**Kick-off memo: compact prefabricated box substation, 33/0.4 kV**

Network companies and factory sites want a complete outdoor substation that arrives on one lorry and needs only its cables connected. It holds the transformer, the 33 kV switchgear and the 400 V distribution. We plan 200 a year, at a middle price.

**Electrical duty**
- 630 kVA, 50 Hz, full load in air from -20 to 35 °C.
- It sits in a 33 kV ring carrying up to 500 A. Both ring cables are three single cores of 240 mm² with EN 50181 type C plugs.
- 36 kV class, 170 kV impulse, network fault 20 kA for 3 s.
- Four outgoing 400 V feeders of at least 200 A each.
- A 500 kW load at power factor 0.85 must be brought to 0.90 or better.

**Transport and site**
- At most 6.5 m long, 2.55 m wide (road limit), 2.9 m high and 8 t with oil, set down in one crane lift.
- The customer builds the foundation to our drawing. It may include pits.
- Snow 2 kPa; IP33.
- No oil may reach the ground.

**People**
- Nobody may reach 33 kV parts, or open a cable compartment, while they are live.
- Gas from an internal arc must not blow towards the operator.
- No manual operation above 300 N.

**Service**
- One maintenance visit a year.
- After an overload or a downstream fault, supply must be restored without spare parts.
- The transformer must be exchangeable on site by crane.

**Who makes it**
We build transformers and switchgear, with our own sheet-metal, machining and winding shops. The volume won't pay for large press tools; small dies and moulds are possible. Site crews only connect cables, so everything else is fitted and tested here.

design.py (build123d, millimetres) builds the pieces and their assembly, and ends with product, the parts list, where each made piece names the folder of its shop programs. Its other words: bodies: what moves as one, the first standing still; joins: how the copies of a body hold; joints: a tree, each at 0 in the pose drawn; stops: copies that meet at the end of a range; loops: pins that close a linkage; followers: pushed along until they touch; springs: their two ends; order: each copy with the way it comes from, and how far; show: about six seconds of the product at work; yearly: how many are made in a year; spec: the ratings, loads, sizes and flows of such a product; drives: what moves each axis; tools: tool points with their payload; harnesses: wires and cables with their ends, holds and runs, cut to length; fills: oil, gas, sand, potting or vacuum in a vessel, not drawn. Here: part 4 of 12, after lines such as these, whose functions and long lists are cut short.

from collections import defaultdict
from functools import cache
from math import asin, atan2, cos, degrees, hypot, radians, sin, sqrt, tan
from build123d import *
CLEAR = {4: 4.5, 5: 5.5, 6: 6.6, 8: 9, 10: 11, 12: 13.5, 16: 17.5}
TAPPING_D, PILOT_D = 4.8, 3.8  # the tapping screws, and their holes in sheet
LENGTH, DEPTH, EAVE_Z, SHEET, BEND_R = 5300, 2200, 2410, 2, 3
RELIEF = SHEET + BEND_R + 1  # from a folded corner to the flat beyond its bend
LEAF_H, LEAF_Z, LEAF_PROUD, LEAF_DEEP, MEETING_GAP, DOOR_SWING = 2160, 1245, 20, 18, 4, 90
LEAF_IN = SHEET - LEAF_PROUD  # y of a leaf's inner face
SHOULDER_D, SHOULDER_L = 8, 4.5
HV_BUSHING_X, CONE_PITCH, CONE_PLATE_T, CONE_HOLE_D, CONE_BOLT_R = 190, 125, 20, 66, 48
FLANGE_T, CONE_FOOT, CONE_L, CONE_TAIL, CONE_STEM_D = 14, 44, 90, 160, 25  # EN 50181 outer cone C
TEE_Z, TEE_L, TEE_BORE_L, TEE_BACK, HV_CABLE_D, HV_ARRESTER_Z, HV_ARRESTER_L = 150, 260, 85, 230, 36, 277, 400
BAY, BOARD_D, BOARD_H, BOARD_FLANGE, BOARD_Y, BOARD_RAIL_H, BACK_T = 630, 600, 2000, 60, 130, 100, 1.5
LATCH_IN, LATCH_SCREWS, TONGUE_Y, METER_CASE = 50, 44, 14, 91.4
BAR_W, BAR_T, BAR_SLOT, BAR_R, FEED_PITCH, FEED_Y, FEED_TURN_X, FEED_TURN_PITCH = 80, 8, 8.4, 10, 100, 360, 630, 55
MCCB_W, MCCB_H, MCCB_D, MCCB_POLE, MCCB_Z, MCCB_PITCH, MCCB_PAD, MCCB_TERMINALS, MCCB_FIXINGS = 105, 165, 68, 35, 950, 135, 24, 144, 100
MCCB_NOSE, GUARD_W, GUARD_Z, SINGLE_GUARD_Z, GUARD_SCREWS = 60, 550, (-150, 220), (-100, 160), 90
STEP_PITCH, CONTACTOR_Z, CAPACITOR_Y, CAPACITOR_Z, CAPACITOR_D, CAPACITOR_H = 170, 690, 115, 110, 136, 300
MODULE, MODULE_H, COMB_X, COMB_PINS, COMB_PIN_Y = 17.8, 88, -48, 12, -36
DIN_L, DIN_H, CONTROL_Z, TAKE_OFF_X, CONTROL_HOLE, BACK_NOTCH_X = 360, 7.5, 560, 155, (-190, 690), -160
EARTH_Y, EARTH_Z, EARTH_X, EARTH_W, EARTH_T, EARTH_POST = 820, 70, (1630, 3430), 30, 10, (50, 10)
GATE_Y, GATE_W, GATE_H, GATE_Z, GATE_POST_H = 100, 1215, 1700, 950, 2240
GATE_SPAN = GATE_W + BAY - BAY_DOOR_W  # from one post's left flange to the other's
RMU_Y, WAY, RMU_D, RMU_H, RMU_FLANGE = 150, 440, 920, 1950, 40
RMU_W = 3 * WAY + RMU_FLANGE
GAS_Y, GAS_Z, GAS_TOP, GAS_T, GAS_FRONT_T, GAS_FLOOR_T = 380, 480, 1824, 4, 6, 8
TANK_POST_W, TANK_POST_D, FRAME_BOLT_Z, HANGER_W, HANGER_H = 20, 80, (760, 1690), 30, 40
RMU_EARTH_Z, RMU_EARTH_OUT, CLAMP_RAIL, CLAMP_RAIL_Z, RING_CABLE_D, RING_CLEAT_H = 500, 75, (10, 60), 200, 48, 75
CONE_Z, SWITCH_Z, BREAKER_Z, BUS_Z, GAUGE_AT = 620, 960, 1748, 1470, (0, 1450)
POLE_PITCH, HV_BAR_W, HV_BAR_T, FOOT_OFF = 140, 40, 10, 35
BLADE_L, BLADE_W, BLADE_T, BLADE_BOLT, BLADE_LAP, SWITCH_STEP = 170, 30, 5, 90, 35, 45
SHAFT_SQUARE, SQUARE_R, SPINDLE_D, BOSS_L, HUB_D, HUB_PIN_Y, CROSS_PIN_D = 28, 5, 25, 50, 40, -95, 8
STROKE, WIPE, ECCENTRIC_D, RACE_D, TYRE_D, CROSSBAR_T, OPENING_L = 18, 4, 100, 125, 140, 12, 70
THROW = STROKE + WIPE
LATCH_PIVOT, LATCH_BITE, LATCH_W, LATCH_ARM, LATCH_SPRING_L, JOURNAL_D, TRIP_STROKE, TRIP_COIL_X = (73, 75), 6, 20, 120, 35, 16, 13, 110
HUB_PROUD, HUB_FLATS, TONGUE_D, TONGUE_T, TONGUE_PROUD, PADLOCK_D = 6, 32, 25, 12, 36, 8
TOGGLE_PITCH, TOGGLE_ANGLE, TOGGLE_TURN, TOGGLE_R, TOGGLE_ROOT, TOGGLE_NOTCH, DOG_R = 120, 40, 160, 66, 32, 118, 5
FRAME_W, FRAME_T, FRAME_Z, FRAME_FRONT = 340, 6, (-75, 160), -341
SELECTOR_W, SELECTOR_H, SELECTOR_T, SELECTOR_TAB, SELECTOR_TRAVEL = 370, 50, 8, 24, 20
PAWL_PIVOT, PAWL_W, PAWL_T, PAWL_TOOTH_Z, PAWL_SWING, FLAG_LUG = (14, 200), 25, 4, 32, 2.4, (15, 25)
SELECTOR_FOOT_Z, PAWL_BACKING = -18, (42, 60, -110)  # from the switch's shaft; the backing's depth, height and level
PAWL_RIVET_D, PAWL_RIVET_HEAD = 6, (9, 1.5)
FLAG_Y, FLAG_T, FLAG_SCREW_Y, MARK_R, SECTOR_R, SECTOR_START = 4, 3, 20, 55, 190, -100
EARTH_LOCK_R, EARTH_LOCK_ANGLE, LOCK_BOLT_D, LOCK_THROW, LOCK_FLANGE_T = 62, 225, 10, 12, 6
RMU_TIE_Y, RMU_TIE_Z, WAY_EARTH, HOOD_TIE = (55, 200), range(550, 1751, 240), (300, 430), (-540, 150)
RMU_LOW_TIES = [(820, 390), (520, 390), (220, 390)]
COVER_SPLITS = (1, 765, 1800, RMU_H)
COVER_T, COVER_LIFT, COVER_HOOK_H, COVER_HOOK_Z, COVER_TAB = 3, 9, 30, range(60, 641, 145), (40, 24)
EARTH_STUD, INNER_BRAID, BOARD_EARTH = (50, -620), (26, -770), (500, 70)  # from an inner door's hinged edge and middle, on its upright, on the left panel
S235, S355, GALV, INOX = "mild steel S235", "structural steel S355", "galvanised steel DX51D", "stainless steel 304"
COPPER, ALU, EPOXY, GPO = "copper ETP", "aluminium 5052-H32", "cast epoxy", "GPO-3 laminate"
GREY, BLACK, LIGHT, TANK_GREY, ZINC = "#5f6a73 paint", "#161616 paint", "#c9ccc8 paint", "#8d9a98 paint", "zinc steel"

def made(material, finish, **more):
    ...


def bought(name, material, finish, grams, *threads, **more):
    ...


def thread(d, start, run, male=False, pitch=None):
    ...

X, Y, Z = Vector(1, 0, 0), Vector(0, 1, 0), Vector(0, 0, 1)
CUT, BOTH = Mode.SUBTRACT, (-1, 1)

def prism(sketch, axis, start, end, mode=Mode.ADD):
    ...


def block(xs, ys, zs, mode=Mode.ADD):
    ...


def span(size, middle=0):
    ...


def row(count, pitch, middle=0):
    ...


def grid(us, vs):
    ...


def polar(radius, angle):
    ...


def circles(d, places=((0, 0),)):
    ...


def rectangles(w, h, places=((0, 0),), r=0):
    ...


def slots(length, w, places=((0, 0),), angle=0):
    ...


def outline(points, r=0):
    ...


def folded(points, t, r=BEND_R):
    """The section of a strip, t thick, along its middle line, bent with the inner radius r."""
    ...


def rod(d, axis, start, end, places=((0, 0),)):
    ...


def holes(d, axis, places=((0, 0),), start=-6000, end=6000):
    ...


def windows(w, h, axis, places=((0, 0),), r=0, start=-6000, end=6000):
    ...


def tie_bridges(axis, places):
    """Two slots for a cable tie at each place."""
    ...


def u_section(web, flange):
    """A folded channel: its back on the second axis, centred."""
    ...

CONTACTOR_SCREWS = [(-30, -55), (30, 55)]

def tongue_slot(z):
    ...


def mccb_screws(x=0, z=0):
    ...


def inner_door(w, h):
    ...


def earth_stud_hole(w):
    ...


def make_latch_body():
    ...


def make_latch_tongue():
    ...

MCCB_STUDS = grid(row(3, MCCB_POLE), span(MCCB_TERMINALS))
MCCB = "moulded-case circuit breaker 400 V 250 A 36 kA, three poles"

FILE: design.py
@bought(MCCB, "BMC", "#d9dad6 plastic", 1700, *[thread(8, (x, -MCCB_PAD, z), Y * 16) for x, z in MCCB_STUDS], *[thread(4, (0, -MCCB_D, z), Y * 8) for z in span(GUARD_SCREWS)])
def make_feeder_breaker():
    with BuildPart() as part:
        block(span(MCCB_W), (-MCCB_D, 0), span(MCCB_H))
        block(span(MCCB_W), (-MCCB_D - 4, 0), span(MCCB_NOSE))
        holes(4, Y, grid([0], span(GUARD_SCREWS)), end=10 - MCCB_D)
        windows(26, 26, Y, MCCB_STUDS, end=-MCCB_PAD)
        windows(14.2, 44, Y, end=20 - MCCB_D)
        rod(4, X, *span(16), [(12 - MCCB_D, 0)])
        holes(8, Y, MCCB_STUDS, end=16 - MCCB_PAD)
        holes(CLEAR[4], Y, mccb_screws())
        holes(9, Y, mccb_screws(), end=-MCCB_D / 2)
    return part.part


@bought(MCCB, "PA6-GF30 V0", "black plastic", 8)
def make_feeder_toggle():
    with BuildPart() as part:
        prism(slots(34, 10, [(-17, 0)]), X, *span(14))
        holes(4.1, X)
    return part.part


GUARD_POINTS = list(zip(span(3 * MCCB_PITCH), span(GUARD_SCREWS)))


@made("PC V0", "clear")
def make_feeder_guard():
    """It keeps the hand that works the toggles from the taps and terminals."""
    with BuildPart() as part:
        prism(rectangles(GUARD_W, GUARD_Z[1] - GUARD_Z[0], [(0, sum(GUARD_Z) / 2)], 10), Y, -SHEET, 0)
        windows(MCCB_W + 2, MCCB_NOSE + 2, Y, grid(row(4, MCCB_PITCH), [0]), 2)
        holes(CLEAR[4], Y, GUARD_POINTS)
    return part.part


@made("PC V0", "clear")
def make_single_guard():
    with BuildPart() as part:
        prism(rectangles(MCCB_PITCH, SINGLE_GUARD_Z[1] - SINGLE_GUARD_Z[0], [(0, sum(SINGLE_GUARD_Z) / 2)], 10), Y, -SHEET, 0)
        windows(MCCB_W + 2, MCCB_NOSE + 2, Y, r=2)
        holes(CLEAR[4], Y, grid([0], span(GUARD_SCREWS)))
    return part.part


@bought("capacitor contactor 400 V 50 kvar, coil 230 V", "PA6-GF30 V0", "#d9dad6 plastic", 1400)
def make_contactor():
    with BuildPart() as part:
        block(span(85), (-6, 0), span(127))
        block(span(85), (-95, 0), span(96))
        block(span(60), (-150, 0), span(56))
        holes(CLEAR[5], Y, CONTACTOR_SCREWS)
    return part.part


@bought("power capacitor 440 V 50 kvar, three phases, with discharge resistors, M12 stud", "aluminium 1050-H14", "aluminium", 4900, thread(12, (0, 0, 0), -Z * 16, True))
def make_capacitor():
    with BuildPart() as part:
        rod(CAPACITOR_D, Z, 0, CAPACITOR_H)
        fillet(part.edges().filter_by(GeomType.CIRCLE), 4)
        block(span(75), span(40), (CAPACITOR_H, CAPACITOR_H + 35))
        rod(12, Z, -16, 0)
    return part.part


@bought("top-hat rail EN 60715 35 x 7.5, 360 long", GALV, ZINC, 120)
def make_din_rail():
    with BuildPart() as part:
        half = [(0.5 - DIN_H, 17.5), (0.5 - DIN_H, 13), (-0.5, 13)]
        prism(folded(half + [(y, -z) for y, z in reversed(half)], 1, 0.8), X, *span(DIN_L))
        prism(slots(9.7, 5.3, grid(row(14, 25), [0])), Y, -1, 0, CUT)
    return part.part


def modular(width, toggle=True):
    """A DIN 43880 case. y = 0 is the floor of its foot, on the rail's lips."""
    block(span(width), (-44, 5), span(MODULE_H))
    block(span(width), (-62, 0), span(45))
    prism(outline([(0, -17.6), (1.2, -17.6), (1.2, -16.3), (5, -18.5), (5, 18.5), (1.2, 16.3), (1.2, 17.6), (0, 17.6)]), X, *span(width), CUT)
    if toggle:
        block(span(width - 6), (-72, -62), (2, 10))


def combed(poles, toggle=True):
    modular(poles * MODULE - 0.2, toggle)
    windows(8, 1.5, Z, grid(row(poles, MODULE), [COMB_PIN_Y]), start=MODULE_H / 2 - 14)


@bought("miniature circuit breaker 400 V 100 A, three poles", "PA6 V0", "#e6e6e2 plastic", 480)
def make_step_breaker():
    with BuildPart() as part:
        modular(81)
    return part.part


@bought("miniature circuit breaker 230 V C6 15 kA, two poles, screw clamp terminals", "PA6 V0", "#e6e6e2 plastic", 220)
def make_control_breaker():
    with BuildPart() as part:
        combed(2)
    return part.part


@bought("miniature circuit breaker 400 V C4 15 kA, four poles, screw clamp terminals", "PA6 V0", "#e6e6e2 plastic", 440)
def make_meter_breaker():
    with BuildPart() as part:
        combed(4)
    return part.part


@bought("insulated comb busbar 10 mm2, 12 pins at 17.8: L1 L2 L3 N, L1 L2 L3 N, L1 N, L2 N", COPPER, "#c9ccc8 plastic", 60)
def make_breaker_comb():
    with BuildPart() as part:
        block(span(COMB_PINS * MODULE), span(12), (1, 15))
        prism(rectangles(4, 1.5, grid(row(COMB_PINS, MODULE), [0])), Z, -11.5, 1)
    return part.part


@bought("surge arrester 400 V 40 kA, four poles, with fuses and screw clamp terminals", "PA6 V0", "#c9ccc8 plastic", 420)
def make_surge_arrester():
    with BuildPart() as part:
        combed(4, toggle=False)
    return part.part


def ratchet_teeth(y, mode=Mode.ADD):
    for side in BOTH:
        edge = side * METER_CASE / 2
        prism(outline([(edge, y + 7), (edge, y + 11), (edge - side * 0.8, y + 11)][::side]), Z, *span(16), mode)


def meter():
    """IEC 61554, bezel 96. y = 0 is the panel's face."""
    prism(rectangles(96, 96, r=3), Y, -8, 0)
    windows(76, 50, Y, [(0, 10)], 2, end=-7)
    rod(9, Y, -9.5, -8, grid(row(4, 19), [-32]))
    block(span(METER_CASE), (0, 65), span(METER_CASE))
    ratchet_teeth(SHEET, CUT)


@bought("ratchet mounting frame for a meter 96 x 96", "PC V0", "black plastic", 25)
def make_meter_frame():
    with BuildPart() as part:
        prism(rectangles(102, 102, r=3), Y, 0, 12)
        windows(METER_CASE, METER_CASE, Y)
        ratchet_teeth(0)
    return part.part


@bought("power and energy meter 96 x 96, 400 V 5 A, class 0.5", "PC V0", "black plastic", 380)
def make_energy_meter():
    with BuildPart() as part:
        meter()
    return part.part


@bought("power factor controller 96 x 96, 400 V 5 A, relay outputs 230 V", "PC V0", "black plastic", 420)
def make_power_factor_controller():
    with BuildPart() as part:
        meter()
    return part.part


@bought("current transformer 1000/5 A, window 81 x 11, with bar clamp", "PC V0", "black plastic", 520)
def make_current_transformer():
    with BuildPart() as part:
        prism(rectangles(66, 130, r=10), X, *span(45))
        block(span(30), span(44), (65, 80))
        windows(11, BAR_W + 1, X)
        prism(rectangles(2, 20, grid(span(BAR_T + 2), [0])), X, *span(30))  # the clamp's pads
    return part.part


# ======== Gate in front of the transformer
GATE_FRAME, GATE_SWITCH_Z = 85, 1500


@made(GALV, "#d8b416 paint")
def make_gate():
    with BuildPart() as part:
        inner_door(GATE_W, GATE_H)
        earth_stud_hole(GATE_W)
        windows(GATE_W - 2 * GATE_FRAME, (GATE_H - 3 * GATE_FRAME) / 2, Y, grid([0], span((GATE_H - GATE_FRAME) / 2)), 10)
    return part.part


@bought("welded wire mesh 1075 x 1560, 12 mm openings", S235, "#d8b416 paint", 5000)
def make_gate_mesh():
    with BuildPart() as part:
        block(span(GATE_W - 2 * GATE_FRAME + 30), (0, 2), span(GATE_H - 2 * GATE_FRAME + 30))
        windows(11.5, 251, Y, grid(row(72, 14.5), row(6, 255)))  # the cross wires
        windows(2 * GATE_FRAME, 80, Y, [(GATE_W / 2, 0)])  # clears the latch
    return part.part


@made(GALV, GREY)
def make_gate_post():
    with BuildPart() as part:
        prism(Pos(BOARD_FLANGE / 2, 0) * Rot(0, 0, 90) * u_section(BOARD_FLANGE, 42), Z, RELIEF, GATE_POST_H)
        prism(folded([(SHEET / 2, RELIEF), (SHEET / 2, SHEET / 2), (42, SHEET / 2)], SHEET), X, *span(BOARD_FLANGE - 2 * RELIEF, BOARD_FLANGE / 2))
        holes(PILOT_D, X, grid([24], span(40, GATE_SWITCH_Z)), end=SHEET)
        holes(5, X, [(INNER_BRAID[0], GATE_Z + INNER_BRAID[1])], start=BOARD_FLANGE - SHEET)
        tongue_slot(GATE_Z)
    return part.part


@made(GALV, GREY)
def make_gate_transom():
    """It shuts the opening from the gate up to the ceiling."""
    low = GATE_Z + GATE_H / 2
    with BuildPart() as part:
        prism(Pos(0, (low + GATE_POST_H) / 2) * u_section(GATE_POST_H - low, LEAF_DEEP), X, BOARD_FLANGE, GATE_SPAN)
    return part.part


GATE_LOCK = "trapped-key access lock with flange and quarter-turn tongue, which keeps its key until the gate is shut and locked"


@bought(GATE_LOCK, INOX, "stainless steel", 160, *[thread(5, (0, LEAF_IN, z), Y * 8) for z in span(LATCH_SCREWS)])
def make_gate_lock_body():
    """The one key that turns it comes out of the earth lock on the ring main unit."""
    with BuildPart() as part:
        add(make_latch_body())
        prism(circles(22) - circles(18), Y, -LEAF_PROUD - 10, -LEAF_PROUD)
    return part.part


@bought(GATE_LOCK, INOX, "stainless steel", 80)
def make_gate_lock_tongue():
    with BuildPart() as part:
        add(make_latch_tongue())
        rod(17, Y, -LEAF_PROUD - 10, LEAF_IN + 2)
        windows(3, 10, Y, end=LEAF_IN)  # keyway
    return part.part


GATE_SWITCH, GATE_SWITCH_TRAVEL = "plunger limit switch 230 V 3 A", 4


@bought(GATE_SWITCH, "PA6-GF30 V0", "#b3231c plastic", 70)
def make_gate_switch():
    with BuildPart() as part:
        block((-26, 0), (4, 40), span(64))
        holes(8.1, Y, [(-13, 0)], end=18)
        holes(12.2, Y, [(-13, 0)], 12 - GATE_SWITCH_TRAVEL, 16)
        holes(CLEAR[5], X, grid([24], span(40)))
    return part.part


@bought(GATE_SWITCH, INOX, "stainless steel", 12)
def make_gate_switch_plunger():
    with BuildPart() as part:
        rod(8, Y, LEAF_IN, 14)
        fillet(part.edges().sort_by(Axis.Y)[0], 3)
        rod(12, Y, 12, 14)
    return part.part


# ======== Ring main unit: frame and tank
WAY_X = row(3, WAY)
RMU_WEB_X = [x - RMU_FLANGE / 2 for x in row(4, WAY)]
RMU_FEET = grid([RMU_FLANGE / 2 + 2], (80, RMU_D - 80))
ARRESTER_EARTH_X = RMU_WEB_X[0] + 22
POLE_Y = [GAS_Y - CONE_PLATE_T + CONE_TAIL + HV_BAR_T / 2 + k * POLE_PITCH for k in range(3)]
BUS_Y = [y - FOOT_OFF for y in POLE_Y]
HANGER_X = (WAY_X[0] + 140, *WAY_X[1:])
CONTACT_Z = SWITCH_Z + BLADE_L - BLADE_LAP
CROSSBAR_Z = BREAKER_Z - THROW - TYRE_D / 2 - CROSSBAR_T
GUIDE_POINTS = [(-45, BUS_Y[0] - 45), (45, BUS_Y[2] + 45)]
LEDGE_X = RMU_W / 2 - GAS_T - WAY
LEDGE_BOLTS = span(300, BUS_Y[1])
TEE_Y = GAS_Y - CONE_PLATE_T - TEE_Z
CLAMP_RAIL_Y = TEE_Y + RING_CABLE_D / 2
TANK_POST_X = [x + SHEET + TANK_POST_W / 2 for x in RMU_WEB_X[1:3]]
FRAME_BOLTS = grid([GAS_Y - TANK_POST_D / 2], FRAME_BOLT_Z)
RMU_EARTH_Y, RMU_EARTH_X = GAS_Y - TANK_POST_D - EARTH_T, RMU_WEB_X[0] - RMU_EARTH_OUT + 18
SCREEN_EARTH_X = [x for way in WAY_X for x in row(3, CONE_PITCH, way - CONE_PITCH / 2)]  # between the cables
TOGGLE_X, TOGGLE_Z = polar(TOGGLE_PITCH, TOGGLE_ANGLE)
EARTH_LOCK_AT = tuple(Vector(polar(EARTH_LOCK_R, EARTH_LOCK_ANGLE)) + (0, SWITCH_Z))[:2]
PAWL_X = RMU_FLANGE + RELIEF  # from a wall's web


@made(GALV, LIGHT)
def make_rmu_wall():
    m = SHEET / 2
    with BuildPart() as part:
        prism(folded([(RMU_FLANGE, m), (m, m), (m, GAS_Y)], SHEET), Z, RELIEF, RMU_H)
        prism(folded([(RMU_FLANGE, m), (m, m), (m, GAS_Z)], SHEET), Y, RELIEF, RMU_D)
        holes(CLEAR[8], Z, RMU_FEET)
        holes(PILOT_D, Y, grid(span(18, RMU_FLANGE / 2), [z for k in range(3) for z in cover_screws(k)]))
        prism(folded([(RMU_FLANGE, m), (PAWL_X - m, m), (PAWL_X - m, 2 * PAWL_PIVOT[0])], SHEET), Z, *span(30, SWITCH_Z + PAWL_PIVOT[1]))
        deep, high, level = PAWL_BACKING  # takes the selector's push off the pawl's rivet
        prism(folded([(RMU_FLANGE, m), (PAWL_X - m, m), (PAWL_X - m, deep)], SHEET), Z, *span(high, SWITCH_Z + level))
        windows(SELECTOR_TAB, SELECTOR_TAB + 2, Y, [(RMU_FLANGE, SWITCH_Z + SELECTOR_FOOT_Z)])  # the selector's foot goes in here
        windows(15, COVER_HOOK_H + COVER_LIFT + 2, Y, [(RMU_FLANGE / 2, z + (COVER_HOOK_H + COVER_LIFT + 2) / 2) for z in COVER_HOOK_Z])
        holes(PAWL_RIVET_D + 0.2, X, [(PAWL_PIVOT[0], SWITCH_Z + PAWL_PIVOT[1])], start=RMU_FLANGE)
        holes(5, X, [WAY_EARTH])
        holes(CLEAR[10], X, FRAME_BOLTS)
        windows(EARTH_T + 1, EARTH_W + 1, X, [(RMU_EARTH_Y + EARTH_T / 2, RMU_EARTH_Z)])
        windows(CLAMP_RAIL[0] + 0.2, CLAMP_RAIL[1] + 0.2, X, [(CLAMP_RAIL_Y + CLAMP_RAIL[0] / 2, CLAMP_RAIL_Z)])
        tie_bridges(X, grid(RMU_TIE_Y, RMU_TIE_Z))
        windows(8, 3, X, [(y, v) for y, z in RMU_LOW_TIES for v in span(9, z)])
    return part.part


def cover_screws(tier):
    return [RELAY_Z] if tier == 2 else [COVER_SPLITS[tier] + 30] * tier + [COVER_SPLITS[tier + 1] - 30]


def cover(tier):
    block(span(WAY - 2), (-SHEET, 0), (COVER_SPLITS[tier] + 1, COVER_SPLITS[tier + 1] - 1))
    holes(CLEAR[5], Y, grid(span(WAY - 18), cover_screws(tier)))


def fascia(*shafts):
    cover(1)
    windows(COVER_TAB[0] + 4, 2 * (SWITCH_Z - SECTOR_R + COVER_LIFT - 1 - COVER_SPLITS[1]), Y, [(0, COVER_SPLITS[1])])  # lets the lifted cable cover's tab out
    holes(HUB_D + 1, Y, grid([0], shafts))
    windows(30, 30, Y, [(0, z + (MARK_R if z == SWITCH_Z else -MARK_R)) for z in shafts], 4)  # the position flags show here


def ring_fascia():
    fascia(SWITCH_Z)
    holes(TONGUE_D + 2, Y, grid(span(2 * TOGGLE_X), [SWITCH_Z + TOGGLE_Z]))
    windows(SELECTOR_T + SELECTOR_TRAVEL + 2, SELECTOR_TAB + 1, Y, grid(span(SELECTOR_W), [SWITCH_Z + TOGGLE_Z]))


@made(GALV, LIGHT)
def make_cable_cover():
    """Ten hooks hold it behind the walls' flanges against an arc. It is lifted to unhook it, which the flag over its tab allows only with the switch at earth."""
    m, half, top, ledge = COVER_T / 2, WAY / 2 - 1, COVER_SPLITS[1] - COVER_LIFT, SWITCH_Z - SECTOR_R - 3 - COVER_T / 2
    root, nose, (tab, deep) = half - COVER_T - BEND_R - 2, COVER_LIFT - 1, COVER_TAB
    with BuildPart() as part:
        block((-half, half), (-COVER_T, 0), (COVER_SPLITS[0] + 1, top))
        prism(folded([(-m, top), (-m, ledge), (deep, ledge)], COVER_T), X, *span(tab))
        for side, z in grid(BOTH, COVER_HOOK_Z):
            block((side * root, side * half), (-COVER_T, 0), (z - nose - COVER_T, z + COVER_HOOK_H + COVER_T), CUT)
            prism(folded([(side * root, -m), (side * (half - m), -m), (side * (half - m), deep)], COVER_T), Z, z, z + COVER_HOOK_H)
            block((side * (half - COVER_T), side * half), (BEND_R + 0.2, deep), (z - nose, z))
        holes(CLEAR[5], Y, grid(span(WAY - 18), cover_screws(0)))
    return part.part


@made(S235, ZINC)
def make_cover_pawl():
    """The cable cover holds its tail back. With the cover off its weight swings it forward: behind a ring switch's selector,
    so that the switch can't be closed, or under the lug of the transformer switch's flag, which then stays at earth."""
    y, z = PAWL_PIVOT
    front, tooth, top, tail = GAS_Y + FRAME_FRONT + 0.5 - y, FLAG_Y + FLAG_T + 0.5 - y, PAWL_TOOTH_Z - z, COVER_SPLITS[1] - 15 - SWITCH_Z - z
    with BuildPart() as part:
        prism(outline([(-10, 10), (-10, -10), (front, -30), (front, top), (tooth, top), (tooth, top - 12), (front, top - 28), (front, tail), (-y, tail), (-y, tail - 12),
                       (front + PAWL_W, tail - 12), (front + PAWL_W, 10)], 1), X, 0, PAWL_T)
        holes(SHOULDER_D + 0.2, X)
    return part.part


@made(S235, ZINC, set=True)
def make_pawl_rivet():
    with BuildPart() as part:
        rod(14, Z, SHOULDER_L, SHOULDER_L + 3)
        rod(SHOULDER_D, Z, 0, SHOULDER_L)
        rod(PAWL_RIVET_D, Z, -SHEET, 0)
        rod(PAWL_RIVET_HEAD[0], Z, -SHEET - PAWL_RIVET_HEAD[1], -SHEET)
    return part.part


@made(GALV, LIGHT)
def make_breaker_fascia():
    with BuildPart() as part:
        fascia(SWITCH_Z, BREAKER_Z)
        for d, (x, z) in ((10.5, LATCH_PIVOT), (10.5, RELEASE_PIVOT), (HUB_D + 1, CHARGE_AT)):
            holes(d, Y, [(-x, BREAKER_Z - z)])
        holes(LOCK_BOLT_D + 1, Y, [EARTH_LOCK_AT])
        holes(5, Y, grid(EARTH_LOCK_AT[:1], span(LATCH_SCREWS, EARTH_LOCK_AT[1])))
    return part.part


@made(GALV, LIGHT)
def make_gauge_fascia():
    with BuildPart() as part:
        ring_fascia()
        holes(65, Y, [GAUGE_AT])
    return part.part


@made(GALV, LIGHT)
def make_switch_fascia():
    with BuildPart() as part:
        ring_fascia()
    return part.part


RELAY_Z, INDICATOR_X, INDICATOR_HOLES, LED_PITCH, RELAY_X = sum(COVER_SPLITS[2:]) / 2, -100, 80, 20, 90


@made(GALV, LIGHT)
def make_indicator_cover():
    with BuildPart() as part:
        cover(2)
        holes(7.1, Y, grid(span(INDICATOR_HOLES, INDICATOR_X), [RELAY_Z]))
        holes(5.5, Y, grid(row(3, LED_PITCH, INDICATOR_X), [RELAY_Z]))  # a lamp for each live phase
    return part.part


@made(GALV, LIGHT)
def make_relay_cover():
    with BuildPart() as part:
        add(make_indicator_cover())
        windows(92, 92, Y, [(RELAY_X, RELAY_Z)])
    return part.part


@made("FR4", "green plastic")
def make_indicator_board():
    with BuildPart() as part:
        prism(rectangles(INDICATOR_HOLES + 14, 50, r=2), Z, 0, 1.6)
        holes(4.3, Z, grid(span(INDICATOR_HOLES), [0]))
    return part.part
